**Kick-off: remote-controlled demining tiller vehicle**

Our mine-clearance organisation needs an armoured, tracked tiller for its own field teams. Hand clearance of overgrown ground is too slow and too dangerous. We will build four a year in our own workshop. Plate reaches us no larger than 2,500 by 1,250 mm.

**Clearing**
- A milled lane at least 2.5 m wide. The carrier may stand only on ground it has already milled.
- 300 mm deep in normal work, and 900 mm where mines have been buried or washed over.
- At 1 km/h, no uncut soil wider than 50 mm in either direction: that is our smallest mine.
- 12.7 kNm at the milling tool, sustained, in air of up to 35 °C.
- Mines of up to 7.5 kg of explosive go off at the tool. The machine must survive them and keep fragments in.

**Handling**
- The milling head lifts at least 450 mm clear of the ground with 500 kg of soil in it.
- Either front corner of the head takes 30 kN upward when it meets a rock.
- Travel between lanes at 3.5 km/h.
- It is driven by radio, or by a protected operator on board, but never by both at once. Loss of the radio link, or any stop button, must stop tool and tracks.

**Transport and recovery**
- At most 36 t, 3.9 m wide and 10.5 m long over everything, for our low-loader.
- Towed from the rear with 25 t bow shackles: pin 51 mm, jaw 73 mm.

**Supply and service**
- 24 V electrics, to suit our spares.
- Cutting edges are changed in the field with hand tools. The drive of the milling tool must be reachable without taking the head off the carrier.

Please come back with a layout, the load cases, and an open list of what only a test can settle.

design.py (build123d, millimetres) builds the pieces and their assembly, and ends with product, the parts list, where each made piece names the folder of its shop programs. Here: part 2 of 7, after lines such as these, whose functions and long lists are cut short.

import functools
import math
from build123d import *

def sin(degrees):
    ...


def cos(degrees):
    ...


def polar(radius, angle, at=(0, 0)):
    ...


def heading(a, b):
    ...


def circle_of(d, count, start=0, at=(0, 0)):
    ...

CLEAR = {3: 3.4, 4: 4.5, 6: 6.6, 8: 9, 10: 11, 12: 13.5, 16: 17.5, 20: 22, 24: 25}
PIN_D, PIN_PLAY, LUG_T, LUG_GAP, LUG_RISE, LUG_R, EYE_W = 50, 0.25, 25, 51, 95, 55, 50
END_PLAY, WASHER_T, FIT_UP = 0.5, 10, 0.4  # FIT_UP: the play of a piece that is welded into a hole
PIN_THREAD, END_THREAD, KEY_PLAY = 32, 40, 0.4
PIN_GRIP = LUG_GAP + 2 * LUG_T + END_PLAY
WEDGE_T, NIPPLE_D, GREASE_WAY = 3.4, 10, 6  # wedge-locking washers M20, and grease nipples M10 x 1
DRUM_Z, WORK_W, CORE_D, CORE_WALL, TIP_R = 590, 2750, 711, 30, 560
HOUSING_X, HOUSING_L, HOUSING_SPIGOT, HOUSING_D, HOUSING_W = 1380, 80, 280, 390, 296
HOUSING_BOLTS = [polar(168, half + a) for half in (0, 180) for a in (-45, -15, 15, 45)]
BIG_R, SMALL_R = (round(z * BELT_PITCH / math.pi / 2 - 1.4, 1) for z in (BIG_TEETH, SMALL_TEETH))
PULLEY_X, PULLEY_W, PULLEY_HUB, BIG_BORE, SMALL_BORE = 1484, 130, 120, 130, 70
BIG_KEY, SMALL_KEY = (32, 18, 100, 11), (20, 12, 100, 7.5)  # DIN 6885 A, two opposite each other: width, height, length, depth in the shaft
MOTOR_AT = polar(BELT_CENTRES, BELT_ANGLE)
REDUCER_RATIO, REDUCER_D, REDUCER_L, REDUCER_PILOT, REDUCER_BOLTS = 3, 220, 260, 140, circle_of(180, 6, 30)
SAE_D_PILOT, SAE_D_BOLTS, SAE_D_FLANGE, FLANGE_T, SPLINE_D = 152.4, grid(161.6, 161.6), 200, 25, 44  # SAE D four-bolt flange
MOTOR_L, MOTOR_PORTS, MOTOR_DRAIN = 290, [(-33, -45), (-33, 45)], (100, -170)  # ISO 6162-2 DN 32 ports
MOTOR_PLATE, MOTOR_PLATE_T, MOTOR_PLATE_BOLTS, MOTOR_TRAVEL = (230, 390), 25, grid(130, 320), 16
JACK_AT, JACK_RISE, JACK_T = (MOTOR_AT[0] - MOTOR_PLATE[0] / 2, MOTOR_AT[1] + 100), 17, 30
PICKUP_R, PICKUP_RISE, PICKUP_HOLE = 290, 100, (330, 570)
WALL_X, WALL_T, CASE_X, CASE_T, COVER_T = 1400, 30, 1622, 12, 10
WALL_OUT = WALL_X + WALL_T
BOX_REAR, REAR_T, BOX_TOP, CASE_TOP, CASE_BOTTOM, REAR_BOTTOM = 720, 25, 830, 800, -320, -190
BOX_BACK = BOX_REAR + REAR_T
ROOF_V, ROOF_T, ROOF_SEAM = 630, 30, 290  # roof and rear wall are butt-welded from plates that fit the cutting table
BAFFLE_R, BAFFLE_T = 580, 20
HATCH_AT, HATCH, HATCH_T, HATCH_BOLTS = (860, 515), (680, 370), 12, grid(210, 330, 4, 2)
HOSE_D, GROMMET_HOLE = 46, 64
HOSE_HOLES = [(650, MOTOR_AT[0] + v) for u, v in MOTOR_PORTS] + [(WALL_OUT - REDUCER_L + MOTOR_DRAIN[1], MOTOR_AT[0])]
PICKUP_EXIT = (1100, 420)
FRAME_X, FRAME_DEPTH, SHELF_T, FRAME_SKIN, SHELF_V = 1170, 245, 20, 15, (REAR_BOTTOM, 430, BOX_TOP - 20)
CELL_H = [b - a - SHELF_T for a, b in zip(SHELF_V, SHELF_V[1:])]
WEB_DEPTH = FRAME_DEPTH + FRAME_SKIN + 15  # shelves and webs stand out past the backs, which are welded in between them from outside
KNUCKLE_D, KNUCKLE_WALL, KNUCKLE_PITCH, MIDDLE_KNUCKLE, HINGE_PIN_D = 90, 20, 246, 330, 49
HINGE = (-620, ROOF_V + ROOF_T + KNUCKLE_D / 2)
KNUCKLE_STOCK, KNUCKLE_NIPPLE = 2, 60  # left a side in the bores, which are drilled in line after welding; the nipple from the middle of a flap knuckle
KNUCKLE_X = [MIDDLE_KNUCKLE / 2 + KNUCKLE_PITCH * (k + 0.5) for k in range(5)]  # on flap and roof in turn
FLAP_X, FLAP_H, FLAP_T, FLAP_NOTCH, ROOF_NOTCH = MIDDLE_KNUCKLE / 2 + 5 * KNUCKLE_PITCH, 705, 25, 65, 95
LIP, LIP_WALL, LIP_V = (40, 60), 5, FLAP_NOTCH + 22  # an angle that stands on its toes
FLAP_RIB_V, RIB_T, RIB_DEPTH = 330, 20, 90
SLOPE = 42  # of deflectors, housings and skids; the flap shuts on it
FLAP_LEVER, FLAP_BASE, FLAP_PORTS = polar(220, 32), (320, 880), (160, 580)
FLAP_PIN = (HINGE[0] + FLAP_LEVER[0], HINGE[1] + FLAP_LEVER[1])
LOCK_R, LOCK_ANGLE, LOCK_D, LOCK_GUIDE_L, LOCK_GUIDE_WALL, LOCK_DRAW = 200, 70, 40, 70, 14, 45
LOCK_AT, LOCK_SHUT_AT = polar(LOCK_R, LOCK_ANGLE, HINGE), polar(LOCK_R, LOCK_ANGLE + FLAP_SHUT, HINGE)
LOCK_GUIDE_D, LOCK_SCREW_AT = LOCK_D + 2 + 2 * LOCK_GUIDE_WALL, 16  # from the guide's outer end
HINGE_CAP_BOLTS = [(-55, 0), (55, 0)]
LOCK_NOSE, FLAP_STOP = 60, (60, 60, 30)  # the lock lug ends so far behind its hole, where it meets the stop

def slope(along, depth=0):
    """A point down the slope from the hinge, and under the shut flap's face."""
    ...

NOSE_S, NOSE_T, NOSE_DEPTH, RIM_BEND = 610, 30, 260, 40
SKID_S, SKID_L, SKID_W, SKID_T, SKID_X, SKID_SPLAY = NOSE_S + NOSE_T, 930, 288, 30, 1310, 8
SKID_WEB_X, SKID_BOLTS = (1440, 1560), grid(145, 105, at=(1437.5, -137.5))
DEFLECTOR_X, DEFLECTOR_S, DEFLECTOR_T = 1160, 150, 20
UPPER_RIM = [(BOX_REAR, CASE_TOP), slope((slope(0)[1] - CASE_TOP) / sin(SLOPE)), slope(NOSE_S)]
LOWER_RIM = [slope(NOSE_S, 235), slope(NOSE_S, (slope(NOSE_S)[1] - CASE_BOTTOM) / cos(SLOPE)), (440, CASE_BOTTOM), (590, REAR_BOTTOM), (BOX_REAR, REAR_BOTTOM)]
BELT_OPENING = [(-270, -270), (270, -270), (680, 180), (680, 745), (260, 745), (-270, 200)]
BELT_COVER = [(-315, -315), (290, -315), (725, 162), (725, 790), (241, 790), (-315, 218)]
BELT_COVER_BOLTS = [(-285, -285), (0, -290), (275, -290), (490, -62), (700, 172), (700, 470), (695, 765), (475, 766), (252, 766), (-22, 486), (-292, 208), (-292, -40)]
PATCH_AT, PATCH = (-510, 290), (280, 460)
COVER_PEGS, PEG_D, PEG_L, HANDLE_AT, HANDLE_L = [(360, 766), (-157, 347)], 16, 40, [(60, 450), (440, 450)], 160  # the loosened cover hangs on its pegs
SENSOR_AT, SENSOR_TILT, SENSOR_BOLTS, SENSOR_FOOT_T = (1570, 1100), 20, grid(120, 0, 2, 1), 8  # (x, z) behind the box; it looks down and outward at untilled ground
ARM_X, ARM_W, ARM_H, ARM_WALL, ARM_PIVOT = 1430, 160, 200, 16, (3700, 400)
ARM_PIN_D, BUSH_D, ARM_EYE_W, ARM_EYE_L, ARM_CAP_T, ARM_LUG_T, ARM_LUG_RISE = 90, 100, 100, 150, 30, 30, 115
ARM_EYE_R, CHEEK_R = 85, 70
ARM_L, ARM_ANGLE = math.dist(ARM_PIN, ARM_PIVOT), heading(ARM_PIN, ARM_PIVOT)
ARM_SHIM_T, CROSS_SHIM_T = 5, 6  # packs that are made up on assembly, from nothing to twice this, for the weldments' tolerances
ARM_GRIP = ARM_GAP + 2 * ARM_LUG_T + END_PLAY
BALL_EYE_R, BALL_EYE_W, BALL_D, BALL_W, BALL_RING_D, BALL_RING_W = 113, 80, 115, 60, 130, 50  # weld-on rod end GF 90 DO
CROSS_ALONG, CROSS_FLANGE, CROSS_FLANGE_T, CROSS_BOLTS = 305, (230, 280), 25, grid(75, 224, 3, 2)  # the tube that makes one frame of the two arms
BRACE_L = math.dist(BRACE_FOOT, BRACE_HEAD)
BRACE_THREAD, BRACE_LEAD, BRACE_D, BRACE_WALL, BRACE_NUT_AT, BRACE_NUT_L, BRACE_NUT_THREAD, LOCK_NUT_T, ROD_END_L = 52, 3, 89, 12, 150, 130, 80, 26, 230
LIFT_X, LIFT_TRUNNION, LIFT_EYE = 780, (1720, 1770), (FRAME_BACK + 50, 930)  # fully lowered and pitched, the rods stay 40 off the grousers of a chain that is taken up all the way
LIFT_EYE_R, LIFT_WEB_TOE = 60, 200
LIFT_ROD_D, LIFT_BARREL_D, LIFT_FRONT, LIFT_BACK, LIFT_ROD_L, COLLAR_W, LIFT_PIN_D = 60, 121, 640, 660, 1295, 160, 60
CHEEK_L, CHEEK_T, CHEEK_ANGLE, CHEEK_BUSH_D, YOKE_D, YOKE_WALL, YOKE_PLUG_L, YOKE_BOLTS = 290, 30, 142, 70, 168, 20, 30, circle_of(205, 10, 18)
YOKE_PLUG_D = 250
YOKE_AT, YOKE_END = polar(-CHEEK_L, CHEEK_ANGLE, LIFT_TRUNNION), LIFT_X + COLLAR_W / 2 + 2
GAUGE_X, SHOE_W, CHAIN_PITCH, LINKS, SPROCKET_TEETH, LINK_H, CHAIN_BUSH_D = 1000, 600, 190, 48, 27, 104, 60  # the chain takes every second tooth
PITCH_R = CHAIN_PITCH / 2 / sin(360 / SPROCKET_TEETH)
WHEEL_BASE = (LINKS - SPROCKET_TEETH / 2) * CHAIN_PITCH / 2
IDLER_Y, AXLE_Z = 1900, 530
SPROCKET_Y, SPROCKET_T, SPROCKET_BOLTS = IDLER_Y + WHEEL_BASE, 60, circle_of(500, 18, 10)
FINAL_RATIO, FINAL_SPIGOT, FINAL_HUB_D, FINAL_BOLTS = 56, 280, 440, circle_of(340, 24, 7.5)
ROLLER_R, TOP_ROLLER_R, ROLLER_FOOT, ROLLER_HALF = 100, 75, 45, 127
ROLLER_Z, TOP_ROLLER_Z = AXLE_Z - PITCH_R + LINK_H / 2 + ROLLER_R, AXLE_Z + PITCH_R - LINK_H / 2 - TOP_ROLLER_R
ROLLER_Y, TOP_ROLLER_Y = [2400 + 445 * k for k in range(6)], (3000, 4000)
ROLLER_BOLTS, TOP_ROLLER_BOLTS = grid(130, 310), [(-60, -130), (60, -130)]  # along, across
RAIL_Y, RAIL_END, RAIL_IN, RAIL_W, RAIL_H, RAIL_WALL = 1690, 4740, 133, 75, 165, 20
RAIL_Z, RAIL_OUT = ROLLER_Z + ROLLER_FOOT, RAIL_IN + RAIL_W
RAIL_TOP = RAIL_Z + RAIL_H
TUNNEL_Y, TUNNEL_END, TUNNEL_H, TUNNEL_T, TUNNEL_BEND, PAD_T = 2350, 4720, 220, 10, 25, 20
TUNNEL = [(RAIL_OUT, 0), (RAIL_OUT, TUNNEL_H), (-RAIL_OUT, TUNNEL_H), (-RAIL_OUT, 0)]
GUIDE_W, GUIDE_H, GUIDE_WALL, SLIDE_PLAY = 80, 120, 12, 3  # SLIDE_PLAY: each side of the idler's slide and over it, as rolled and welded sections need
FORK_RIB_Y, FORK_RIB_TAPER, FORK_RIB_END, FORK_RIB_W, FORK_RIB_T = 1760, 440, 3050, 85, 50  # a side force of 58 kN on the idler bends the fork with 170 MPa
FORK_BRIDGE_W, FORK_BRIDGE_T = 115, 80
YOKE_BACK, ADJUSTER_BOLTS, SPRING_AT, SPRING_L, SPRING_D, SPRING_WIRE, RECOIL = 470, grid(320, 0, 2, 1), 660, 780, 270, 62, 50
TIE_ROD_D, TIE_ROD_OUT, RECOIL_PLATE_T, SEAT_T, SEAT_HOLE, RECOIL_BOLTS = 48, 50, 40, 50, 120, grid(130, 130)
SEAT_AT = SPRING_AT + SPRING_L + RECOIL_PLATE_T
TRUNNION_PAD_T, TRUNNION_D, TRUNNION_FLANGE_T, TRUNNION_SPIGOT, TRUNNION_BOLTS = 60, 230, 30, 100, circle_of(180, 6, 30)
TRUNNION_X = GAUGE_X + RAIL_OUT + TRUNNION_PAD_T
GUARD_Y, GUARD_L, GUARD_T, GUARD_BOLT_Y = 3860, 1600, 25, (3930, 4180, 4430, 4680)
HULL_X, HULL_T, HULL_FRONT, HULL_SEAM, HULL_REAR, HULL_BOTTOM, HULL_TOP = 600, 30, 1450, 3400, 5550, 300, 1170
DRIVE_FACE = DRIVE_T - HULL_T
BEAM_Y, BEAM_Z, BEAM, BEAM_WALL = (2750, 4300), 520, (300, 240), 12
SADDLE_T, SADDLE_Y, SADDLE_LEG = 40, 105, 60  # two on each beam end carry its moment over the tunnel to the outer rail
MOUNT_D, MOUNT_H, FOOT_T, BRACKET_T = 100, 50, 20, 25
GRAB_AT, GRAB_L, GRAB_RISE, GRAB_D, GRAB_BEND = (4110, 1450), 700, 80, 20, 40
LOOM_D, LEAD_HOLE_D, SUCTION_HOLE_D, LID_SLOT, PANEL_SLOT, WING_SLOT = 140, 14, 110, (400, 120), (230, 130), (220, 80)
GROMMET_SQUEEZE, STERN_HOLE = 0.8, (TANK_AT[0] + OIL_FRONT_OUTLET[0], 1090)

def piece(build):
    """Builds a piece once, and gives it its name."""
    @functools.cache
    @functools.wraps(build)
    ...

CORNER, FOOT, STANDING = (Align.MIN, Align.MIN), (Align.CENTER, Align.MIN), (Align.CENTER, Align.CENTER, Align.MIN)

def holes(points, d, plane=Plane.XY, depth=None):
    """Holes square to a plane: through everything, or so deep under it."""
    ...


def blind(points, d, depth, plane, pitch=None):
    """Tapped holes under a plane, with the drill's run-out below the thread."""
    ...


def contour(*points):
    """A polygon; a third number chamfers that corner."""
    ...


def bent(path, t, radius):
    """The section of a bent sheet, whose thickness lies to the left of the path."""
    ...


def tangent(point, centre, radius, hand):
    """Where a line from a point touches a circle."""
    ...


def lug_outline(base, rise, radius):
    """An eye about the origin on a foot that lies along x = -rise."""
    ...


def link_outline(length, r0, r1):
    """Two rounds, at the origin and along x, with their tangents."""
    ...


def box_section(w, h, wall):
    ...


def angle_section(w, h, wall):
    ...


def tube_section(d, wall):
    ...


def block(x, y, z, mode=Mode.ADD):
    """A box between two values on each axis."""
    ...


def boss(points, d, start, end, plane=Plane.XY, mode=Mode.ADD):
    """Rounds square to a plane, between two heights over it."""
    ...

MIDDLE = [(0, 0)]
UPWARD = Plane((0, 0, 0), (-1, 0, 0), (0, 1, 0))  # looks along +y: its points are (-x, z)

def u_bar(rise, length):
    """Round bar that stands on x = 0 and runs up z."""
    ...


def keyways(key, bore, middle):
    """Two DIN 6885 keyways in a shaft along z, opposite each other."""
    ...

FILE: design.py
@piece
def make_drum_key():
    with BuildPart() as part:
        with BuildSketch(Plane.YZ):
            SlotOverall(BIG_KEY[2], BIG_KEY[0], rotation=90)
        extrude(amount=BIG_KEY[1])
    return part.part


@piece
def make_motor_key():
    with BuildPart() as part:
        with BuildSketch(Plane.YZ):
            SlotOverall(SMALL_KEY[2], SMALL_KEY[0], rotation=90)
        extrude(amount=SMALL_KEY[1])
    return part.part


@piece
def make_pulley_retainer():
    with BuildPart() as part:
        with BuildSketch():
            Circle(BIG_BORE / 2 + 20)
        extrude(amount=WASHER_T)
        holes(MIDDLE, CLEAR[20])
    return part.part


@piece
def make_motor_plate():
    with BuildPart() as part:
        with BuildSketch():
            RectangleRounded(*MOTOR_PLATE, 20)
            with Locations(*MOTOR_PLATE_BOLTS):
                SlotCenterToCenter(MOTOR_TRAVEL, CLEAR[20], mode=Mode.SUBTRACT)  # belt tension
        extrude(amount=MOTOR_PLATE_T)
        holes(MIDDLE, REDUCER_PILOT + 0.1)
        holes([(v, u) for u, v in REDUCER_BOLTS], CLEAR[16])
    return part.part


@piece
def make_jack_block():
    with BuildPart() as part:
        with BuildSketch():
            Rectangle(60, 42, align=FOOT)
        extrude(amount=JACK_T)
        holes([(0, JACK_RISE)], 16)
    return part.part


@piece
def make_reducer_case():
    with BuildPart() as part:
        boss(MIDDLE, REDUCER_D, -REDUCER_L + 60, 0)
        boss(MIDDLE, 180, -REDUCER_L, -REDUCER_L + 60)
        boss(MIDDLE, REDUCER_PILOT, 0, 20)
        with BuildSketch(Plane.XY.offset(-REDUCER_L)):
            RectangleRounded(SAE_D_FLANGE, SAE_D_FLANGE, 19)
        extrude(amount=35)
        holes(MIDDLE, 100, Plane.XY.offset(20), 150)
        holes(MIDDLE, 80)
        boss(MIDDLE, SAE_D_PILOT, -REDUCER_L, -REDUCER_L + 14, mode=Mode.SUBTRACT)
        boss(SAE_D_BOLTS, 20, -REDUCER_L, -REDUCER_L + 35, mode=Mode.SUBTRACT)
        holes(REDUCER_BOLTS, 16, depth=32)
    return part.part


@piece
def make_reducer_output():
    shoulder = PULLEY_X - WALL_OUT
    with BuildPart() as part:
        boss(MIDDLE, 99.8, -129.5, shoulder)
        boss(MIDDLE, SMALL_BORE - 0.04, shoulder, shoulder + PULLEY_HUB - 2)
        keyways(SMALL_KEY, SMALL_BORE, shoulder + PULLEY_HUB / 2)
        holes(MIDDLE, 20, Plane.XY.offset(shoulder + PULLEY_HUB - 2), 42)
    return part.part


@piece
def make_reducer_sun():
    """About the motor's flange face. Splines are drawn as hexagons"""
    with BuildPart() as part:
        boss(MIDDLE, 79.8, 16, REDUCER_L - 129.8)
        with BuildSketch():
            RegularPolygon(SPLINE_D / 2, 6)
        extrude(amount=82, mode=Mode.SUBTRACT)
    return part.part


@piece
def make_motor_case():
    """Axial piston motor, the same on drum and tracks; +x is up."""
    with BuildPart() as part:
        with BuildSketch():
            RectangleRounded(SAE_D_FLANGE, SAE_D_FLANGE, 19)
        extrude(amount=-FLANGE_T)
        boss(MIDDLE, SAE_D_PILOT - 0.06, 0, 12)
        with BuildSketch(Plane.XZ):
            contour((0, -FLANGE_T), (72, -FLANGE_T), (72, -80), (85, -105), (85, -215), (0, -215))
        revolve(axis=Axis.Z)
        with BuildSketch(Plane.XY.offset(-215)):
            RectangleRounded(150, 170, 35)
        extrude(amount=-55)
        boss(MOTOR_PORTS, 66, -MOTOR_L, -270)
        boss([(0, MOTOR_DRAIN[1])], 50, 60, MOTOR_DRAIN[0], Plane.YZ)
        holes(SAE_D_BOLTS, CLEAR[20])
        boss(MIDDLE, 110, -200, -40, mode=Mode.SUBTRACT)
        boss(MIDDLE, 50, -40, 12, mode=Mode.SUBTRACT)
    return part.part


@piece
def make_motor_shaft():
    with BuildPart() as part:
        boss(MIDDLE, 109.8, -199.5, -40.5)
        boss(MIDDLE, 49.8, -40.5, 16)
        with BuildSketch():
            RegularPolygon(SPLINE_D / 2, 6)
        extrude(amount=80)
    return part.part


@piece
def make_pickup_bracket():
    with BuildPart() as part:
        with BuildSketch():
            Rectangle(60, PICKUP_RISE + 30, align=FOOT)
        extrude(amount=12)
        holes([(0, PICKUP_RISE)], 12)
    return part.part


@piece
def make_speed_pickup():
    """Counts the drum pulley's teeth across a gap of 2."""
    with BuildPart() as part:
        boss(MIDDLE, 12, BIG_R + 2 - PICKUP_R - 12, 0)
        with BuildSketch():
            RegularPolygon(8.5, 6, major_radius=False)
        extrude(amount=6)
        boss(MIDDLE, 14, 6, 25)
    return part.part


# ================================================================ Box
@piece
def make_box_side():
    with BuildPart() as part:
        with BuildSketch():
            contour((BOX_REAR, CASE_TOP), (-690, CASE_TOP), (-880, 690), slope(NOSE_S - 50), slope(NOSE_S), *LOWER_RIM[1:])
            with Locations(MOTOR_AT):
                RectangleRounded(REDUCER_D + 18, REDUCER_D + 6, 30, mode=Mode.SUBTRACT)
        extrude(amount=WALL_T)
        holes(MIDDLE, HOUSING_SPIGOT + 1)
        holes([HINGE], HINGE_PIN_D + 3)
        holes([LOCK_SHUT_AT], LOCK_D + 2)
        holes([PICKUP_HOLE], LEAD_HOLE_D)
        holes(HOUSING_BOLTS + [(MOTOR_AT[0] + u, MOTOR_AT[1] + v) for u, v in MOTOR_PLATE_BOLTS], 20)
        holes([polar(u, SLOPE, HINGE) for u, v in HINGE_CAP_BOLTS], 12)
    return part.part


@piece
def make_lock_ear():
    """About the lock pin; its upper hole lifts the head."""
    foot = CASE_TOP - LOCK_AT[1]
    with BuildPart() as part:
        with BuildSketch():
            contour((-138, foot), (280, foot), (80, 255), (-40, 255))
            fillet(vertices().group_by(Axis.Y)[-1], 50)
        extrude(amount=WALL_T)
        holes(MIDDLE, LOCK_D + 2)
        holes([(20, 170)], 70)
    return part.part


@piece
def make_flap_stop():
    """The raised flap's lock lug meets it with the lock holes in line, 2 before the cylinder's end."""
    with BuildPart() as part:
        with BuildSketch():
            Rectangle(*FLAP_STOP[:2], align=(Align.MIN, Align.CENTER))
        extrude(amount=FLAP_STOP[2])
    return part.part


@piece
def make_middle_roof():
    """About the hinge line."""
    strap = MIDDLE_KNUCKLE / 2 - 5
    with BuildPart() as part:
        with BuildSketch():
            with Locations((0, ROOF_NOTCH)):
                Rectangle(2 * ROOF_SEAM, BOX_REAR - HINGE[0] - ROOF_NOTCH, align=FOOT)
            with Locations((0, -10)):
                Rectangle(2 * strap, 2 * ROOF_NOTCH, align=FOOT)
        extrude(amount=ROOF_T)
    return part.part


@piece
def make_outer_roof():
    hatch = (HATCH_AT[0], HATCH_AT[1] - HINGE[0])
    with BuildPart() as part:
        with BuildSketch():
            with Locations((ROOF_SEAM, ROOF_NOTCH)):
                Rectangle(WALL_X - ROOF_SEAM, BOX_REAR - HINGE[0] - ROOF_NOTCH, align=CORNER)
            with Locations(*[(x, -10) for x in KNUCKLE_X[1::2]]):
                Rectangle(KNUCKLE_PITCH - 10, 2 * ROOF_NOTCH, align=FOOT)
            with Locations(hatch):
                RectangleRounded(HATCH[0] - 90, HATCH[1] - 90, 30, mode=Mode.SUBTRACT)
        extrude(amount=ROOF_T)
        holes([(hatch[0] + u, hatch[1] + v) for u, v in HATCH_BOLTS], 12)
    return part.part


@piece
def make_hatch():
    with BuildPart() as part:
        with BuildSketch():
            RectangleRounded(*HATCH, 20)
        extrude(amount=HATCH_T)
        holes(HATCH_BOLTS, CLEAR[12])
        holes([(x - HATCH_AT[0], y - HATCH_AT[1]) for x, y in HOSE_HOLES], GROMMET_HOLE)
        holes([(PICKUP_EXIT[0] - HATCH_AT[0], PICKUP_EXIT[1] - HATCH_AT[1])], LEAD_HOLE_D)
    return part.part


@piece
def make_hose_grommet():
    rim = (GROMMET_HOLE + GROMMET_SQUEEZE) / 2
    with BuildPart() as part:
        with BuildSketch(Plane.XZ):
            contour((HOSE_D / 2 + 2, -HATCH_T), (rim, -HATCH_T), (rim, 0), (43, 0), (43, 8), (HOSE_D / 2 + 5, 35), (HOSE_D / 2, 35))
        revolve(axis=Axis.Z)
    return part.part


@piece
def make_rear_wall():
    with BuildPart() as part:
        with BuildSketch():
            Rectangle(CASE_X + CASE_T, BOX_TOP - REAR_BOTTOM, align=CORNER)
        extrude(amount=REAR_T)
        holes([polar(u, SENSOR_TILT - 90, (SENSOR_AT[0], SENSOR_AT[1] - DRUM_Z - REAR_BOTTOM)) for u, v in SENSOR_BOLTS], 10)
    return part.part


@piece
def make_depth_sensor():
    """It looks along x."""
    with BuildPart() as part:
        block((-75, 75), (-35, 35), (0, SENSOR_FOOT_T))
        block((-40, 40), (-35, 35), (SENSOR_FOOT_T, 90))
        boss([(0, 58)], 56, 40, 45, Plane.YZ)  # lens
        holes(SENSOR_BOLTS, CLEAR[10])
    return part.part


@piece
def make_baffle():
    """Parts the motor bay from the drum at 45 degrees; its origin is the point nearest the drum's axis."""
    with BuildPart() as part:
        with BuildSketch():
            with Locations((BAFFLE_R + BAFFLE_T - ROOF_V / sin(45), 0)):
                Rectangle(round((ROOF_V + BOX_REAR) / sin(45)) - 2 * (BAFFLE_R + BAFFLE_T), BAFFLE_T, align=CORNER)
        extrude(amount=WALL_X, both=True)
    return part.part


@piece
def make_frame_shelf():
    with BuildPart() as part:
        with BuildSketch():
            Rectangle(2 * FRAME_X + 40, WEB_DEPTH, align=FOOT)
        extrude(amount=SHELF_T)
    return part.part


@piece
def make_lower_web():
    with BuildPart() as part:
        with BuildSketch():
            Rectangle(WEB_DEPTH, CELL_H[0], align=CORNER)
        extrude(amount=SHELF_T)
    return part.part


@piece
def make_upper_web():
    with BuildPart() as part:
        with BuildSketch():
            Rectangle(WEB_DEPTH, CELL_H[1], align=CORNER)
        extrude(amount=SHELF_T)
    return part.part


@piece
def make_lift_web():
    """About the lift rod's pin. It runs from the rear wall out between the backs, so that the eye pulls on no skin."""
    root, low = BOX_BACK - LIFT_EYE[0], DRUM_Z + SHELF_V[0] + SHELF_T - LIFT_EYE[1]
    edge, high = root + WEB_DEPTH, low + CELL_H[0]
    toe, top = (edge, -LIFT_WEB_TOE), (edge, high)
    with BuildPart() as part:
        with BuildSketch():
            contour((root, low), (edge, low), toe, tangent(toe, (0, 0), LIFT_EYE_R, 1), tangent(top, (0, 0), LIFT_EYE_R, -1), top, (root, high))
            Circle(LIFT_EYE_R)
        extrude(amount=LUG_T)
        holes(MIDDLE, PIN_D)
    return part.part


def frame_back(width, height):
    """Closes one cell."""
    with BuildPart() as part:
        with BuildSketch():
            Rectangle(width, height, align=FOOT)
        extrude(amount=FRAME_SKIN)
        holes([(0, 40)], 20)  # vent
    return part.part


@piece
def make_lower_back():
    return frame_back(2 * (LIFT_X - LUG_T) - LUG_GAP, CELL_H[0])


@piece
def make_lower_side_back():
    return frame_back(FRAME_X - SHELF_T - LIFT_X - LUG_GAP / 2 - LUG_T, CELL_H[0])


@piece
def make_upper_back():
    return frame_back(2 * LIFT_X - SHELF_T, CELL_H[1])


@piece
def make_upper_side_back():
    return frame_back(FRAME_X - LIFT_X - 1.5 * SHELF_T, CELL_H[1])


@piece
def make_upper_rim():
    with BuildPart() as part:
        with BuildSketch():
            bent(UPPER_RIM, CASE_T, RIM_BEND)
        extrude(amount=CASE_X - WALL_OUT)
        holes([(0, (CASE_X - WALL_OUT) / 2)], NIPPLE_D, Plane.XZ)
    return part.part


@piece
def make_lower_rim():
    with BuildPart() as part:
        with BuildSketch():
            bent(LOWER_RIM, CASE_T, RIM_BEND)
        extrude(amount=CASE_X - WALL_OUT)
    return part.part


@piece
def make_case_wall():
    with BuildPart() as part:
        with BuildSketch():
            contour(*UPPER_RIM, *LOWER_RIM[1:])
            Polygon(*BELT_OPENING, align=None, mode=Mode.SUBTRACT)
            fillet([vertices().sort_by_distance((*p, 0))[0] for p in BELT_OPENING], 30)
        extrude(amount=CASE_T)
        holes(BELT_COVER_BOLTS, 10)
        holes(COVER_PEGS, 12)
    return part.part


@piece
def make_belt_cover():
    with BuildPart() as part:
        with BuildSketch():
            contour(*BELT_COVER)
            fillet(vertices(), 30)
        extrude(amount=COVER_T)
        holes(BELT_COVER_BOLTS, CLEAR[10])
        holes(COVER_PEGS, PEG_D + 1)
    return part.part


@piece
def make_cover_peg():
    with BuildPart() as part:
        with BuildSketch(Plane.XZ):
            contour((0, -CASE_T), (6, -CASE_T), (6, 0), (PEG_D / 2, 0), (PEG_D / 2, PEG_L, 3), (0, PEG_L))
        revolve(axis=Axis.Z)
        with BuildSketch(Plane.XY.offset(PEG_L)):
            RegularPolygon(3, 6, major_radius=False)
        extrude(amount=-6, mode=Mode.SUBTRACT)
    return part.part


@piece
def make_cover_handle():
    """For two men, or a sling."""
    return u_bar(GRAB_RISE, HANDLE_L)


@piece
def make_side_patch():
    with BuildPart() as part:
        with BuildSketch():
            RectangleRounded(*PATCH, 15)
        extrude(amount=CASE_T)
    return part.part


@piece
def make_nose_plate():
    """Closes the end housing and carries the skid; x as in the machine, y from the slope."""
    with BuildPart() as part:
        with BuildSketch():
            with Locations((SKID_X, -NOSE_DEPTH)):
                Rectangle(CASE_X + CASE_T - SKID_X, NOSE_DEPTH, align=CORNER)
        extrude(amount=NOSE_T)
        holes(SKID_BOLTS, 24)
    return part.part


@piece
def make_deflector():
    """Turns soil toward the drum, and is the shut flap's stop."""
    with BuildPart() as part:
        with BuildSketch():
            contour((0, 0), (DEFLECTOR_X - WALL_X, 0), (DEFLECTOR_X - WALL_X, -80), (SKID_X - WALL_X, DEFLECTOR_S - NOSE_S), (0, DEFLECTOR_S - NOSE_S))
        extrude(amount=DEFLECTOR_T)
    return part.part


@piece
def make_deflector_gusset():
    with BuildPart() as part:
        with BuildSketch():
            contour((0, 0), (-200, 0), (-200, -20), (-20, -180), (0, -180))
        extrude(amount=RIB_T)
    return part.part


# ================================================================ Skids
@piece
def make_right_skid():
    """A share, which runs in the soil and opens the furrow for the end housing. The blade, from the middle of its root: both ends are cut to its splay, and the tip is bevelled underneath."""
    edge = (cos(SKID_SPLAY), -sin(SKID_SPLAY), 0)
    with BuildPart() as part:
        with BuildSketch(Plane.XZ.offset(-SKID_W)):
            Rectangle(SKID_W, SKID_T, align=FOOT)
        extrude(amount=SKID_L + 2 * SKID_W)
        split(bisect_by=Plane((0, 0, 0), edge, (sin(SKID_SPLAY), cos(SKID_SPLAY), 0)), keep=Keep.BOTTOM)
        split(bisect_by=Plane((0, -SKID_L, SKID_T), edge, (sin(SKID_SPLAY) * sin(SLOPE), cos(SKID_SPLAY) * sin(SLOPE), cos(SLOPE))), keep=Keep.TOP)
    return part.part


@piece
def make_left_skid():
    with BuildPart() as part:
        add(make_right_skid())
        mirror(about=Plane.YZ, mode=Mode.REPLACE)
    return part.part


@piece
def make_skid_flange():
    with BuildPart() as part:
        with BuildSketch():
            with Locations((SKID_X + 10, -NOSE_DEPTH)):
                Rectangle(SKID_W - 10, NOSE_DEPTH - SKID_T, align=CORNER)
        extrude(amount=NOSE_T)
        holes(SKID_BOLTS, CLEAR[24])
    return part.part


@piece
def make_skid_web():
    with BuildPart() as part:
        with BuildSketch():
            contour((0, 0), (-780, 0), (-780, -15), (-80, SKID_T + 15 - NOSE_DEPTH), (0, SKID_T + 15 - NOSE_DEPTH))
        extrude(amount=RIB_T)
    return part.part


# ================================================================ Flap: its pieces lie about the hinge
@piece
def make_flap_plate():
    with BuildPart() as part:
        with BuildSketch():
            with Locations((0, FLAP_NOTCH)):
                Rectangle(2 * FLAP_X, FLAP_H - FLAP_NOTCH, align=FOOT)
        extrude(amount=FLAP_T)
    return part.part


@piece
def make_hinge_strap():
    with BuildPart() as part:
        with BuildSketch():
            with Locations((0, -KNUCKLE_D / 2)):
                Rectangle(KNUCKLE_PITCH - 10, FLAP_NOTCH + KNUCKLE_D / 2, align=FOOT)
        extrude(amount=FLAP_T)
    return part.part


@piece
def make_flap_lip():
    with BuildPart() as part:
        with BuildSketch():
            angle_section(*LIP, LIP_WALL)
        extrude(amount=FLAP_X, both=True)
    return part.part


@piece
def make_flap_rib():
    with BuildPart() as part:
        with BuildSketch():
            contour((0, 0), (FLAP_X, 0), (FLAP_X, RIB_DEPTH + 10), (80, 240), (0, 240))
        extrude(amount=RIB_T)
    return part.part


@piece
def make_flap_rail():
    with BuildPart() as part:
        with BuildSketch():
            Rectangle(RIB_DEPTH + 10, RIB_T, align=CORNER)
        extrude(amount=FLAP_X, both=True)
    return part.part


@piece
def make_lower_gusset():
    back = -KNUCKLE_D / 2
    with BuildPart() as part:
        with BuildSketch():
            contour((back, 20), (back + RIB_DEPTH - 5, 20), (back + RIB_DEPTH, FLAP_RIB_V), (back, FLAP_RIB_V))
            Circle(KNUCKLE_D / 2, mode=Mode.SUBTRACT)
            with Locations((back, 20)):
                Circle(25, mode=Mode.SUBTRACT)  # clears the knuckle's weld
        extrude(amount=RIB_T)
    return part.part


@piece
def make_upper_gusset():
    with BuildPart() as part:
        with BuildSketch():
            Rectangle(RIB_DEPTH, FLAP_H - FLAP_RIB_V - 2 * RIB_T, align=CORNER)
        extrude(amount=RIB_T)
    return part.part


@piece
def make_lock_lug():
    back, hole = -KNUCKLE_D / 2, polar(LOCK_R, LOCK_ANGLE)
    with BuildPart() as part:
        with BuildSketch():
            contour((back, FLAP_NOTCH + 8), (50, FLAP_NOTCH + 8), (hole[0] + LOCK_NOSE, hole[1] - 30), (hole[0] + LOCK_NOSE, hole[1] + 30), (50, FLAP_RIB_V), (back, FLAP_RIB_V))
        extrude(amount=LUG_T)
        holes([hole], LOCK_D + 2)
    return part.part


@piece
def make_flap_lug():
    """About the cylinder's pin."""
    back, low, high = -KNUCKLE_D / 2 - FLAP_LEVER[0], FLAP_NOTCH + 8 - FLAP_LEVER[1], FLAP_RIB_V - FLAP_LEVER[1]
    with BuildPart() as part:
        with BuildSketch():
            contour((back, low), tangent((back, low), (0, 0), LUG_R, 1), tangent((-20, high), (0, 0), LUG_R, -1), (-20, high), (back, high))
            Circle(LUG_R)
        extrude(amount=LUG_T)
        holes(MIDDLE, PIN_D)
    return part.part


@piece
def make_flap_bracket():
    with BuildPart() as part:
        with BuildSketch():
            lug_outline(380, FLAP_BASE[1] - ROOF_V - ROOF_T, LUG_R)
        extrude(amount=LUG_T)
        holes(MIDDLE, PIN_D)
    return part.part


@piece
def make_roof_knuckle():
    with BuildPart() as part:
        with BuildSketch():
            tube_section(KNUCKLE_D, KNUCKLE_WALL)
        extrude(amount=KNUCKLE_PITCH / 2 - 1, both=True)
    return part.part


@piece
def make_middle_knuckle():
    with BuildPart() as part:
        with BuildSketch():
            tube_section(KNUCKLE_D, KNUCKLE_WALL)
        extrude(amount=MIDDLE_KNUCKLE / 2 - 1, both=True)
    return part.part


@piece
def make_flap_knuckle():
    with BuildPart() as part:
        add(make_roof_knuckle())
        boss([(0, KNUCKLE_NIPPLE)], NIPPLE_D, 0, KNUCKLE_D, Plane.YZ, Mode.SUBTRACT)
    return part.part


@piece
def make_hinge_pin():
    """A flag pin: it is welded into its cap, whose two bolts keep it from turning."""
    with BuildPart() as part:
        with BuildSketch():
            Circle(HINGE_PIN_D / 2)
        extrude(amount=WALL_OUT + 2 * WASHER_T)
    return part.part


@piece
def make_hinge_cap():
    with BuildPart() as part:
        with BuildSketch():
            SlotOverall(160, 80)
        extrude(amount=WASHER_T)
        holes(MIDDLE, HINGE_PIN_D + FIT_UP)
        holes(HINGE_CAP_BOLTS, CLEAR[12])
    return part.part


@piece
def make_lock_guide():
    """One for the raised flap and one for the shut flap, at each side; pin and lock screw move from one to the other."""
    with BuildPart() as part:
        with BuildSketch():
            tube_section(LOCK_GUIDE_D, LOCK_GUIDE_WALL)
        extrude(amount=LOCK_GUIDE_L)
        boss([(0, LOCK_GUIDE_L - LOCK_SCREW_AT)], 12, 0, LOCK_GUIDE_D, Plane.YZ, Mode.SUBTRACT)
    return part.part


@piece
def make_lock_pin():
    length = WALL_OUT + LOCK_GUIDE_L - FLAP_X + LUG_T + 15
    with BuildPart() as part:
        with BuildSketch(Plane.XZ):
            contour((0, -length), (LOCK_D / 2, -length, 6), (LOCK_D / 2, 0), (33, 0, 1), (33, 45, 3), (0, 45))
        revolve(axis=Axis.Z)
        holes([(0, 24)], 16, Plane.YZ)  # for a pulling bar
        holes([(0, -LOCK_SCREW_AT - drawn) for drawn in (0, LOCK_DRAW)], CLEAR[12], Plane.YZ)  # the lock screw keeps it home, or drawn
    return part.part


@piece
def make_flap_barrel():
    """Bore 80; from its eye, x toward the rod."""
    with BuildPart() as part:
        with BuildSketch():
            contour((120, 0), (660, 0), (660, 52, 4), (615, 52), (615, 47.5), (120, 47.5, 6))
        revolve(axis=Axis.X)
        boss(MIDDLE, 100, -EYE_W / 2, EYE_W / 2)
        block((0, 125), (-35, 35), (-EYE_W / 2, EYE_W / 2))
        boss([(u, 0) for u in FLAP_PORTS], 34, 35, 70, Plane.XZ)
        holes(MIDDLE, PIN_D)
        boss(MIDDLE, 45.1, 140, 660, Plane.YZ, Mode.SUBTRACT)
    return part.part


@piece
def make_flap_rod():
    with BuildPart() as part:
        boss(MIDDLE, 45, 40, math.dist(FLAP_PIN, FLAP_BASE) - 142, Plane.YZ)
        boss(MIDDLE, 100, -EYE_W / 2, EYE_W / 2)
        holes(MIDDLE, PIN_D)
    return part.part


# ================================================================ Lugs, pins, push arms and braces
@piece
def make_lug():
    with BuildPart() as part:
        with BuildSketch():
            lug_outline(180, LUG_RISE, LUG_R)
        extrude(amount=LUG_T)
        holes(MIDDLE, PIN_D)
    return part.part


@piece
def make_pin():
    r = (PIN_D - PIN_PLAY) / 2
    with BuildPart() as part:
        with BuildSketch(Plane.XZ):
            contour((0, -12), (34, -12, 2), (34, 0, 0.5), (r, 0), (r, PIN_GRIP, 2), (0, PIN_GRIP))
        revolve(axis=Axis.Z)
        blind(MIDDLE, 16, PIN_THREAD, Plane.XY.offset(PIN_GRIP))
    return part.part


@piece
def make_pin_washer():
    with BuildPart() as part:
        with BuildSketch():
            Circle(35)
        extrude(amount=WASHER_T)
        holes(MIDDLE, CLEAR[16])
    return part.part


@piece
def make_arm_lug():
    with BuildPart() as part:
        with BuildSketch():
            lug_outline(260, ARM_LUG_RISE, 90)
        extrude(amount=ARM_LUG_T)
        holes(MIDDLE, ARM_PIN_D)
    return part.part


@piece
def make_arm_pin():
    r = (ARM_PIN_D - PIN_PLAY) / 2
    with BuildPart() as part:
        with BuildSketch(Plane.XZ):
            contour((0, -15), (58, -15, 2), (58, 0, 0.5), (r, 0), (r, ARM_GRIP, 3), (0, ARM_GRIP))
        revolve(axis=Axis.Z)
        blind(MIDDLE, 20, END_THREAD, Plane.XY.offset(ARM_GRIP))
    return part.part


@piece
def make_end_washer():
    with BuildPart() as part:
        with BuildSketch():
            Circle(59)
        extrude(amount=WASHER_T)
        holes(MIDDLE, CLEAR[20])
    return part.part


@piece
def make_arm_tube():
    with BuildPart() as part:
        with BuildSketch(Plane.YZ):
            box_section(ARM_H, ARM_W, ARM_WALL)
        extrude(amount=ARM_L - 2 * (ARM_EYE_L + ARM_CAP_T))
        holes([(CROSS_ALONG + ARM_H, 0)], 8)  # vent
    return part.part


@piece
def make_cross_tube():
    """One half on each arm. 60 kN sideways at the head bends arms and tube with 175 MPa, and leaves the flanges only shear."""
    with BuildPart() as part:
        with BuildSketch():
            box_section(ARM_H, ARM_W, ARM_WALL)
        extrude(amount=ARM_X - ARM_W / 2 - CROSS_FLANGE_T - CROSS_SHIM_T / 2)
        holes([(0, ARM_H)], 8, Plane.XZ)  # vent
    return part.part


def cross_plate(t):
    with BuildPart() as part:
        with BuildSketch():
            RectangleRounded(*CROSS_FLANGE, 20)
        extrude(amount=t)
        holes(CROSS_BOLTS, CLEAR[20])
    return part.part


@piece
def make_cross_flange():
    """The two are drilled together, with both arms welded and lying on their trunnions."""
    return cross_plate(CROSS_FLANGE_T)


@piece
def make_cross_shim():
    """Sets the frame's width to that over the trunnions."""
    return cross_plate(CROSS_SHIM_T)


@piece
def make_arm_shim():
    """Fills the fork on either side of an arm's eye, wherever that comes to lie."""
    with BuildPart() as part:
        with BuildSketch():
            Circle(ARM_EYE_R - 5)
        extrude(amount=ARM_SHIM_T)
        holes(MIDDLE, ARM_PIN_D + 1)
    return part.part


@piece
def make_arm_cap():
    with BuildPart() as part:
        with BuildSketch():
            RectangleRounded(2 * BALL_EYE_R + 24, ARM_W + 24, 25)
        extrude(amount=ARM_CAP_T)
    return part.part


@piece
def make_arm_eye():
    with BuildPart() as part:
        with BuildSketch():
            lug_outline(ARM_H - 10, ARM_EYE_L, ARM_EYE_R)
        extrude(amount=ARM_EYE_W)
        holes(MIDDLE, BUSH_D)
        boss([(0, ARM_EYE_W / 2)], NIPPLE_D, 0, ARM_H, UPWARD, Mode.SUBTRACT)
    return part.part


@piece
def make_arm_bush():
    with BuildPart() as part:
        with BuildSketch(Plane.XZ):
            contour((ARM_PIN_D / 2, 0, 1), (BUSH_D / 2 + 0.045, 0, 1), (BUSH_D / 2 + 0.045, ARM_EYE_W, 1), (ARM_PIN_D / 2, ARM_EYE_W, 1))
        revolve(axis=Axis.Z)
        boss([(0, ARM_EYE_W / 2)], GREASE_WAY, 0, BUSH_D, UPWARD, Mode.SUBTRACT)
    return part.part

@piece
def make_ball_eye():
    with BuildPart() as part:
        with BuildSketch():
            Circle(BALL_EYE_R)
            Rectangle(ARM_EYE_L, 2 * BALL_EYE_R, align=(Align.MAX, Align.CENTER))
        extrude(amount=BALL_EYE_W / 2, both=True)
        Sphere(BALL_D / 2 + 0.1, mode=Mode.SUBTRACT)
        for start, end in ((BALL_RING_W / 2, BALL_EYE_W), (-BALL_EYE_W, -BALL_RING_W / 2)):
            boss(MIDDLE, BALL_RING_D, start, end, mode=Mode.SUBTRACT)
        boss(MIDDLE, NIPPLE_D, BALL_EYE_R - 15, BALL_EYE_R, UPWARD, Mode.SUBTRACT)
    return part.part


@piece
def make_eye_ball():
    with BuildPart() as part:
        Sphere(BALL_D / 2)
        Box(BALL_D + 2, BALL_D + 2, BALL_W, mode=Mode.INTERSECT)
        holes(MIDDLE, ARM_PIN_D)
    return part.part


@piece
def make_trunnion():
    """It ends short of the ball's outer face, so that the end bolt clamps the ball against the shoulder."""
    r, spigot, shoulder = ARM_PIN_D / 2 - 0.03, TRUNNION_SPIGOT / 2 - 0.03, ARM_X - BALL_W / 2 - TRUNNION_X
    step, end = shoulder - 20, shoulder + BALL_W - END_PLAY
    with BuildPart() as part:
        with BuildSketch(Plane.XZ):
            contour((0, -20), (spigot, -20, 1), (spigot, 0), (TRUNNION_D / 2, 0, 1), (TRUNNION_D / 2, TRUNNION_FLANGE_T, 2), (65, TRUNNION_FLANGE_T, 3), (65, step, 2), (52, step, 3),
                    (52, shoulder, 1), (r, shoulder), (r, end, 3), (0, end))
        revolve(axis=Axis.Z)
        holes(TRUNNION_BOLTS, CLEAR[20])
        blind(MIDDLE, 20, END_THREAD, Plane.XY.offset(end))
    return part.part


@piece
def make_trunnion_pad():
    with BuildPart() as part:
        with BuildSketch(Plane.XZ):
            contour((TRUNNION_SPIGOT / 2, -TRUNNION_PAD_T, 1), (TRUNNION_D / 2 + 5, -TRUNNION_PAD_T, 1), (TRUNNION_D / 2 + 5, 0, 2), (TRUNNION_SPIGOT / 2, 0, 1))
        revolve(axis=Axis.Z)
        holes(TRUNNION_BOLTS, 20)
    return part.part


def rod_end():
    with BuildPart() as part:
        boss(MIDDLE, 110, -EYE_W / 2, EYE_W / 2)
        block((0, 70), (-30, 30), (-EYE_W / 2, EYE_W / 2))
        boss(MIDDLE, BRACE_THREAD, 70, ROD_END_L, Plane.YZ)
        holes(MIDDLE, PIN_D)
    return part.part


@piece
def make_lower_rod_end():
    return rod_end()


@piece
def make_upper_rod_end():
    return rod_end()


def brace_nut():
    with BuildPart() as part:
        with BuildSketch(Plane.XZ):
            contour((BRACE_THREAD / 2, 0), (BRACE_D / 2, 0, 2), (BRACE_D / 2, BRACE_NUT_L, 3), (BRACE_D / 2 - BRACE_WALL, BRACE_NUT_L),
                    (BRACE_D / 2 - BRACE_WALL, BRACE_NUT_THREAD), (BRACE_THREAD / 2, BRACE_NUT_THREAD))
        revolve(axis=Axis.Z)
    return part.part


@piece
def make_lower_brace_nut():
    return brace_nut()


@piece
def make_upper_brace_nut():
    """Left-hand thread."""
    return brace_nut()


@piece
def make_brace_tube():
    with BuildPart() as part:
        with BuildSketch():
            tube_section(BRACE_D, BRACE_WALL)
        extrude(amount=BRACE_L / 2 - BRACE_NUT_AT - BRACE_NUT_L, both=True)
        holes(MIDDLE, 24, Plane.YZ)  # for a tommy bar
    return part.part


@piece
def make_lock_nut():
    with BuildPart() as part:
        with BuildSketch():
            RegularPolygon(40, 6, major_radius=False)
        extrude(amount=LOCK_NUT_T)
        holes(MIDDLE, BRACE_THREAD)
    return part.part


@piece
def make_lift_barrel():
    """Bore 100; about its trunnions, x toward the rod. The cardan ring and the ball in the rod's eye let it follow the frame's sway; they are drawn fixed"""
    r = LIFT_BARREL_D / 2
    with BuildPart() as part:
        with BuildSketch():
            contour((-LIFT_BACK, 0), (LIFT_FRONT, 0), (LIFT_FRONT, r + 8, 5), (LIFT_FRONT - 70, r + 8), (LIFT_FRONT - 70, r), (55, r), (55, COLLAR_W / 2, 4), (-55, COLLAR_W / 2, 4), (-55, r),
                    (80 - LIFT_BACK, r), (80 - LIFT_BACK, r + 14), (-LIFT_BACK, r + 14, 6))
        revolve(axis=Axis.X)
        boss(MIDDLE, 90, -COLLAR_W / 2 - 1, COLLAR_W / 2 + 1)
        boss(MIDDLE, LIFT_PIN_D - PIN_PLAY, -COLLAR_W / 2 - CHEEK_T, COLLAR_W / 2 + CHEEK_T)
        boss(MIDDLE, 50, -COLLAR_W / 2 - 3, COLLAR_W / 2 + 3, Plane.XZ)  # the ring's second axis
        block((130, 230), (r - 20, r + 45), (-40, 40))  # counterbalance valve
        boss(MIDDLE, LIFT_ROD_D + 0.1, 90 - LIFT_BACK, LIFT_FRONT, Plane.YZ, Mode.SUBTRACT)
    return part.part


@piece
def make_lift_rod():
    with BuildPart() as part:
        boss(MIDDLE, LIFT_ROD_D, 80, LIFT_ROD_L, Plane.YZ)
        block((0, 80), (-35, 35), (-EYE_W / 2, EYE_W / 2))
        boss(MIDDLE, 120, -EYE_W / 2, EYE_W / 2)
        holes(MIDDLE, PIN_D)
    return part.part


@piece
def make_yoke_tube():
    with BuildPart() as part:
        with BuildSketch():
            tube_section(YOKE_D, YOKE_WALL)
        extrude(amount=YOKE_END - YOKE_PLUG_L, both=True)
    return part.part


@piece
def make_yoke_plug():
    """The flange that takes the outer cheek's 15 kN m; the faces between them stay unpainted."""
    with BuildPart() as part:
        with BuildSketch(Plane.XZ):
            contour((20, -YOKE_PLUG_L, 1), (YOKE_PLUG_D / 2, -YOKE_PLUG_L, 1), (YOKE_PLUG_D / 2, 0, 1), (20, 0, 1))
        revolve(axis=Axis.Z)
        holes(YOKE_BOLTS, 20)
    return part.part


def cheek_eye():
    holes([(CHEEK_L, 0)], CHEEK_BUSH_D)
    boss([(0, CHEEK_T / 2)], NIPPLE_D, CHEEK_L, CHEEK_L + 2 * CHEEK_R, Plane.YZ, Mode.SUBTRACT)


@piece
def make_inner_cheek():
    with BuildPart() as part:
        with BuildSketch():
            link_outline(CHEEK_L, YOKE_PLUG_D / 2, CHEEK_R)
        extrude(amount=CHEEK_T)
        holes(MIDDLE, YOKE_D + FIT_UP)
        cheek_eye()
    return part.part


@piece
def make_outer_cheek():
    with BuildPart() as part:
        with BuildSketch():
            link_outline(CHEEK_L, YOKE_PLUG_D / 2, CHEEK_R)
        extrude(amount=CHEEK_T)
        holes(YOKE_BOLTS, CLEAR[20])
        cheek_eye()
    return part.part


@piece
def make_cheek_bush():
    with BuildPart() as part:
        with BuildSketch(Plane.XZ):
            contour((LIFT_PIN_D / 2, 0, 1), (CHEEK_BUSH_D / 2 + 0.045, 0, 1), (CHEEK_BUSH_D / 2 + 0.045, CHEEK_T, 1), (LIFT_PIN_D / 2, CHEEK_T, 1))
        revolve(axis=Axis.Z)
        boss([(0, CHEEK_T / 2)], GREASE_WAY, 0, CHEEK_BUSH_D, Plane.YZ, Mode.SUBTRACT)
    return part.part


# ================================================================ Undercarriage
def chain_pins():
    """Pin centres about the idler's axis, x rearward."""
    quarter, pins = SPROCKET_TEETH * CHAIN_PITCH / 8, []
    for k in range(LINKS):
        run = min(k, LINKS - k) * CHAIN_PITCH
        straight = min(max(run - quarter, 0), WHEEL_BASE)
        u, v = polar(PITCH_R, 90 * (run - straight) / quarter, (WHEEL_BASE - straight, 0))
        pins.append((u, v if 2 * k <= LINKS else -v))
    return pins


@piece
def make_track_chain():
    pins = chain_pins()
    links = [Location(((a[0] + b[0]) / 2, (a[1] + b[1]) / 2), heading(a, b)) for a, b in zip(pins, pins[1:] + pins[:1])]
    tip, half = PITCH_R - AXLE_Z, CHAIN_PITCH / 2
    with BuildPart() as part:
        for start, chosen in ((50, links[::2]), (73, links[1::2])):
            with BuildSketch(Plane.XY.offset(start), Plane.XY.offset(-start - 22)):
                with Locations(chosen):
                    contour((-half - 40, -LINK_H / 2 + 22), (-half + 10, -LINK_H / 2), (half - 10, -LINK_H / 2), (half + 40, -LINK_H / 2 + 22), (half + 40, 25), (half - 10, LINK_H / 2), (-half + 10, LINK_H / 2), (-half - 40, 25))
                    Rectangle(70, 40, mode=Mode.SUBTRACT)
            extrude(amount=22)
        with BuildSketch():
            with Locations(pins):
                Circle(CHAIN_BUSH_D / 2 - 0.1)
        extrude(amount=99, both=True)
        with BuildSketch():
            with Locations(links):
                contour((4 - half, -50), (4 - half, -66), (45, -66), (55, tip), (72, tip), (82, -66), (half - 4, -66), (half - 4, -50))
        extrude(amount=SHOE_W / 2, both=True)
    return part.part


@piece
def make_sprocket():
    r = CHAIN_BUSH_D / 2
    with BuildPart() as part:
        with BuildSketch():
            Circle(round(PITCH_R) + 10)
            with PolarLocations(PITCH_R, SPROCKET_TEETH):
                Circle(r, mode=Mode.SUBTRACT)
                Polygon(polar(r, -110), polar(45, -20, polar(r, -110)), polar(45, 20, polar(r, 110)), polar(r, 110), align=None, mode=Mode.SUBTRACT)
        extrude(amount=SPROCKET_T)
        holes(MIDDLE, FINAL_HUB_D + 2)
        holes(SPROCKET_BOLTS, CLEAR[20])
    return part.part


@piece
def make_final_drive_case():
    """About the hull side's outer face; holds the brake and the tapered bearings."""
    with BuildPart() as part:
        with BuildSketch(Plane.XZ):
            contour((40, 14 - HULL_T), (SAE_D_PILOT / 2, 14 - HULL_T), (SAE_D_PILOT / 2, -HULL_T), (FINAL_SPIGOT / 2, -HULL_T, 2), (FINAL_SPIGOT / 2, DRIVE_FACE), (210, DRIVE_FACE),
                    (210, DRIVE_FACE + 55, 5), (185, DRIVE_FACE + 55), (185, 200), (FINAL_HUB_D / 2, 220), (FINAL_HUB_D / 2, 250), (130, 250), (130, 480), (40, 480))
        revolve(axis=Axis.Z)
        boss(FINAL_BOLTS, 20, DRIVE_FACE, DRIVE_FACE + 38, mode=Mode.SUBTRACT)
        boss(SAE_D_BOLTS, 20, -HULL_T, 5, mode=Mode.SUBTRACT)
    return part.part


@piece
def make_final_drive_hub():
    seat = GAUGE_X - SPROCKET_T / 2 - HULL_X
    with BuildPart() as part:
        with BuildSketch(Plane.XZ):
            contour((130.1, 251), (FINAL_HUB_D / 2, 251), (FINAL_HUB_D / 2, seat - 30), (280, seat - 30), (280, seat), (FINAL_HUB_D / 2, seat), (FINAL_HUB_D / 2, 570, 8), (200, 570), (200, 584, 3), (0, 584), (0, 560), (130.1, 560))
        revolve(axis=Axis.Z)
        boss(circle_of(360, 12), 22, 584, 594)  # cover screws
        boss(MIDDLE, 90, 584, 594)  # disconnect cap, for towing; it comes out over the sprocket guard
        holes(SPROCKET_BOLTS, 20)
    return part.part


@piece
def make_final_drive_sun():
    with BuildPart() as part:
        boss(MIDDLE, 79.8, 16, HULL_T + 559.7)
        with BuildSketch():
            RegularPolygon(SPLINE_D / 2, 6)
        extrude(amount=82, mode=Mode.SUBTRACT)
    return part.part


@piece
def make_idler_wheel():
    tread = PITCH_R * cos(360 / SPROCKET_TEETH) - LINK_H / 2 - 0.05
    with BuildPart() as part:
        with BuildSketch(Plane.XZ):
            contour((40.1, 0), (375, 0), (375, 44, 8), (tread, 44), (tread, 98), (tread - 35, 98), (tread - 55, 35), (110, 35), (90, 98), (40.1, 98))
            mirror(about=Plane.XZ)
        revolve(axis=Axis.Z)
    return part.part


@piece
def make_idler_carrier():
    """Shaft, slide blocks and yoke."""
    bed = RAIL_TOP - AXLE_Z + 0.2
    with BuildPart() as part:
        block((-110, 110), (bed, bed + GUIDE_H - GUIDE_WALL - SLIDE_PLAY), (99, 190))
        block((-110, 110), (bed - 30, bed), (99, RAIL_IN - SLIDE_PLAY))
        block((110, YOKE_BACK), (-40, 40), (104, 160))
        block((YOKE_BACK - 70, YOKE_BACK), (-40, 40), (0, 190))
        boss(MIDDLE, 80, 0, 190)
        mirror(about=Plane.XY)
        holes([(v, u) for u, v in ADJUSTER_BOLTS], 20, Plane.YZ.offset(YOKE_BACK), 38)
    return part.part


@piece
def make_track_adjuster():
    """Grease cylinder with spring flange, stop tube and tie rod; z runs rearward from the idler's axis."""
    seat = SPRING_AT + SPRING_L
    with BuildPart() as part:
        block((-185, 185), (-40, 40), (YOKE_BACK, YOKE_BACK + 30))
        boss(MIDDLE, 80, YOKE_BACK + 30, YOKE_BACK + 120)
        boss(MIDDLE, 120, YOKE_BACK + 120, seat - RECOIL)
        boss(MIDDLE, SPRING_D, SPRING_AT - 30, SPRING_AT)
        boss(MIDDLE, TIE_ROD_D, seat - RECOIL, SEAT_AT + TIE_ROD_OUT)
        holes(ADJUSTER_BOLTS, CLEAR[20])
    return part.part


@piece
def make_recoil_spring():
    with BuildPart() as part:
        with BuildSketch():
            tube_section(SPRING_D, SPRING_WIRE)
        extrude(amount=SPRING_L)
    return part.part


@piece
def make_recoil_nut():
    with BuildPart() as part:
        with BuildSketch():
            RegularPolygon(37.5, 6, major_radius=False)
        extrude(amount=38)
        holes(MIDDLE, TIE_ROD_D)
    return part.part


@piece
def make_recoil_plate():
    """The unit's own rear seat: tie rod and nut hold the preload, so it goes in and comes out as one. Its ring centres it in the frame."""
    with BuildPart() as part:
        boss(MIDDLE, SPRING_D, -RECOIL_PLATE_T, 0)
        with BuildSketch():
            tube_section(SEAT_HOLE - 2, 13)
        extrude(amount=20)
        holes(MIDDLE, TIE_ROD_D + 2)
        holes(RECOIL_BOLTS, 16)
    return part.part


@piece
def make_spring_seat():
    """A bulkhead between the rails and the tunnel."""
    bed, side = RAIL_TOP - AXLE_Z, RAIL_OUT - TUNNEL_T - FIT_UP / 2
    top = bed + TUNNEL_H - TUNNEL_T
    with BuildPart() as part:
        with BuildSketch():
            contour((0, -128), (RAIL_IN - 1, -128), (RAIL_IN - 1, bed), (side, bed), (side, top, TUNNEL_BEND), (0, top))
            with Locations((RAIL_IN - 1, bed)):
                Circle(6, mode=Mode.SUBTRACT)
            mirror(about=Plane.YZ)
        extrude(amount=SEAT_T)
        holes(MIDDLE, SEAT_HOLE)
        holes(RECOIL_BOLTS, CLEAR[16])
    return part.part


@piece
def make_roller_shaft():
    with BuildPart() as part:
        boss(MIDDLE, 60, 0, ROLLER_HALF)
        boss(MIDDLE, 2 * ROLLER_FOOT - 4, ROLLER_HALF, 185)
        block((-85, 85), (ROLLER_FOOT - 35, ROLLER_FOOT), (ROLLER_HALF, 185))
        mirror(about=Plane.XY)
        holes(ROLLER_BOLTS, CLEAR[16], Plane.XZ)
    return part.part


@piece
def make_roller_shell():
    with BuildPart() as part:
        with BuildSketch(Plane.XZ):
            contour((30.1, 0), (75, 0), (ROLLER_R - 0.05, 45), (ROLLER_R - 0.05, 101), (116, 105), (116, 120), (80, ROLLER_HALF - 1), (30.1, ROLLER_HALF - 1))
            mirror(about=Plane.XZ)
        revolve(axis=Axis.Z)
    return part.part


@piece
def make_top_roller_bracket():
    """x is up."""
    foot = RAIL_TOP + TUNNEL_H + PAD_T - TOP_ROLLER_Z
    with BuildPart() as part:
        boss(MIDDLE, 50, -102, 102)
        boss(MIDDLE, 70, 102, 108)
        boss(MIDDLE, 70, -160, -102)
        block((foot, 0), (-35, 35), (-160, -102))
        block((foot, foot + 22), (-85, 85), (-160, -102))
        holes(TOP_ROLLER_BOLTS, CLEAR[16], Plane.YZ)
    return part.part


@piece
def make_top_roller_shell():
    with BuildPart() as part:
        with BuildSketch(Plane.XZ):
            contour((25.1, 0), (88, 0), (88, 38), (TOP_ROLLER_R - 0.05, 46), (TOP_ROLLER_R - 0.05, 101, 4), (25.1, 101))
            mirror(about=Plane.XZ)
        revolve(axis=Axis.Z)
    return part.part


@piece
def make_roller_pad():
    with BuildPart() as part:
        with BuildSketch():
            RectangleRounded(70, 180, 10)
        extrude(amount=PAD_T)
        holes([(0, u) for u, v in TOP_ROLLER_BOLTS], 16)
    return part.part


def rail(hand):
    """A channel with its back at x = 0; the rollers hang on the flange on that hand of z."""
    with BuildPart() as part:
        with BuildSketch(Plane.XZ):
            Rectangle(RAIL_W, RAIL_H, align=(Align.MIN, Align.CENTER))
            with Locations((RAIL_WALL, 0)):
                Rectangle(RAIL_W, RAIL_H - 2 * RAIL_WALL, align=(Align.MIN, Align.CENTER), mode=Mode.SUBTRACT)
        extrude(amount=RAIL_Y - RAIL_END)
        rollers = [(RAIL_OUT - v, y + u - RAIL_Y) for y in ROLLER_Y for u, v in ROLLER_BOLTS if v > 0]
        holes(rollers, 16, Plane.XY.offset(hand * RAIL_H / 2), RAIL_WALL + 1)
        holes([(y - RAIL_Y, 0) for y in GUARD_BOLT_Y], 20, Plane.YZ)
    return part.part


@piece
def make_left_rail():
    return rail(-1)


@piece
def make_right_rail():
    return rail(1)


@piece
def make_idler_guide():
    with BuildPart() as part:
        with BuildSketch():
            angle_section(GUIDE_W, GUIDE_H, GUIDE_WALL)
        extrude(amount=(TUNNEL_Y - RAIL_Y) / 2, both=True)
    return part.part


def fork_rib(end, run_out):
    """On a rail's back, level with the idler's slide; y from its tip."""
    length = end - FORK_RIB_Y
    tail = [(FORK_RIB_W, length - run_out), (15, length)] if run_out else [(FORK_RIB_W, length)]
    with BuildPart() as part:
        with BuildSketch():
            contour((0, 0), (15, 0), (FORK_RIB_W, FORK_RIB_TAPER), *tail, (0, length))
        extrude(amount=FORK_RIB_T)
    return part.part


@piece
def make_inner_fork_rib():
    """It ends on the cross beam."""
    return fork_rib(BEAM_Y[0] - BEAM[0] / 2, 0)


@piece
def make_outer_fork_rib():
    return fork_rib(FORK_RIB_END, 150)


@piece
def make_fork_bridge():
    """About the track's middle at the top of the rails. It stands on both ribs, and ties them over the tunnel's mouth to the hull."""
    hull, foot, leg, top = HULL_X - GAUGE_X, RAIL_OUT + FORK_RIB_W - 10, RAIL_OUT + FORK_BRIDGE_W, TUNNEL_H + FORK_BRIDGE_W
    with BuildPart() as part:
        with BuildSketch():
            contour((hull, 0), (-RAIL_OUT, 0), (-RAIL_OUT, TUNNEL_H), (RAIL_OUT, TUNNEL_H), (RAIL_OUT, 0), (foot, 0), (leg, TUNNEL_H / 2), (leg, top, 60), (hull, top))
            fillet([vertices().sort_by_distance((x, TUNNEL_H, 0))[0] for x in (RAIL_OUT, -RAIL_OUT)], TUNNEL_BEND + TUNNEL_T - 2)
        extrude(amount=FORK_BRIDGE_T)
    return part.part


@piece
def make_spring_tunnel():
    with BuildPart() as part:
        with BuildSketch():
            bent(TUNNEL, TUNNEL_T, TUNNEL_BEND)
        extrude(amount=TUNNEL_END - TUNNEL_Y)
        with BuildSketch(Plane.YZ):
            with Locations((85, TUNNEL_END - TUNNEL_Y - 140)):
                SlotOverall(160, 80, rotation=90)  # reaches the grease valve
        extrude(amount=RAIL_OUT, both=True, mode=Mode.SUBTRACT)
    return part.part


@piece
def make_trunnion_tie():
    """Shares the push arm's moment between the two rails"""
    with BuildPart() as part:
        with BuildSketch():
            Rectangle(2 * RAIL_OUT - 56, 360)
        extrude(amount=BRACKET_T)
    return part.part


@piece
def make_sprocket_guard():
    with BuildPart() as part:
        with BuildSketch():
            contour((0, -RAIL_H / 2), (GUARD_L - 50, -RAIL_H / 2), (GUARD_L, RAIL_H / 2), (0, RAIL_H / 2))
        extrude(amount=GUARD_T)
        holes([(y - GUARD_Y, 0) for y in GUARD_BOLT_Y], CLEAR[20])
    return part.part


# ================================================================ Hull and bonnet
def from_corner(points, y, z):
    return [(u - y, v - z) for u, v in points]


@piece
def make_cross_beam():
    with BuildPart() as part:
        with BuildSketch():
            box_section(*BEAM, BEAM_WALL)
        extrude(amount=GAUGE_X - RAIL_OUT, both=True)
        holes(MIDDLE, 12, Plane.YZ)  # vent
    return part.part


@piece
def make_saddle():
    """About the track's middle at the top of the rails. It stands on the cross beam, against the hull, and reaches over the tunnel."""
    hull, beam, leg = HULL_X - GAUGE_X, BEAM_Z + BEAM[1] / 2 - RAIL_TOP, RAIL_OUT + SADDLE_LEG
    with BuildPart() as part:
        with BuildSketch():
            contour((hull, beam), (-RAIL_OUT, beam), (-RAIL_OUT, TUNNEL_H), (RAIL_OUT, TUNNEL_H), (RAIL_OUT, 15), (leg, 15), (leg, 260), (0, 325), (-110, 340), (-RAIL_OUT, 400), (hull, 400))
        extrude(amount=SADDLE_T)
    return part.part
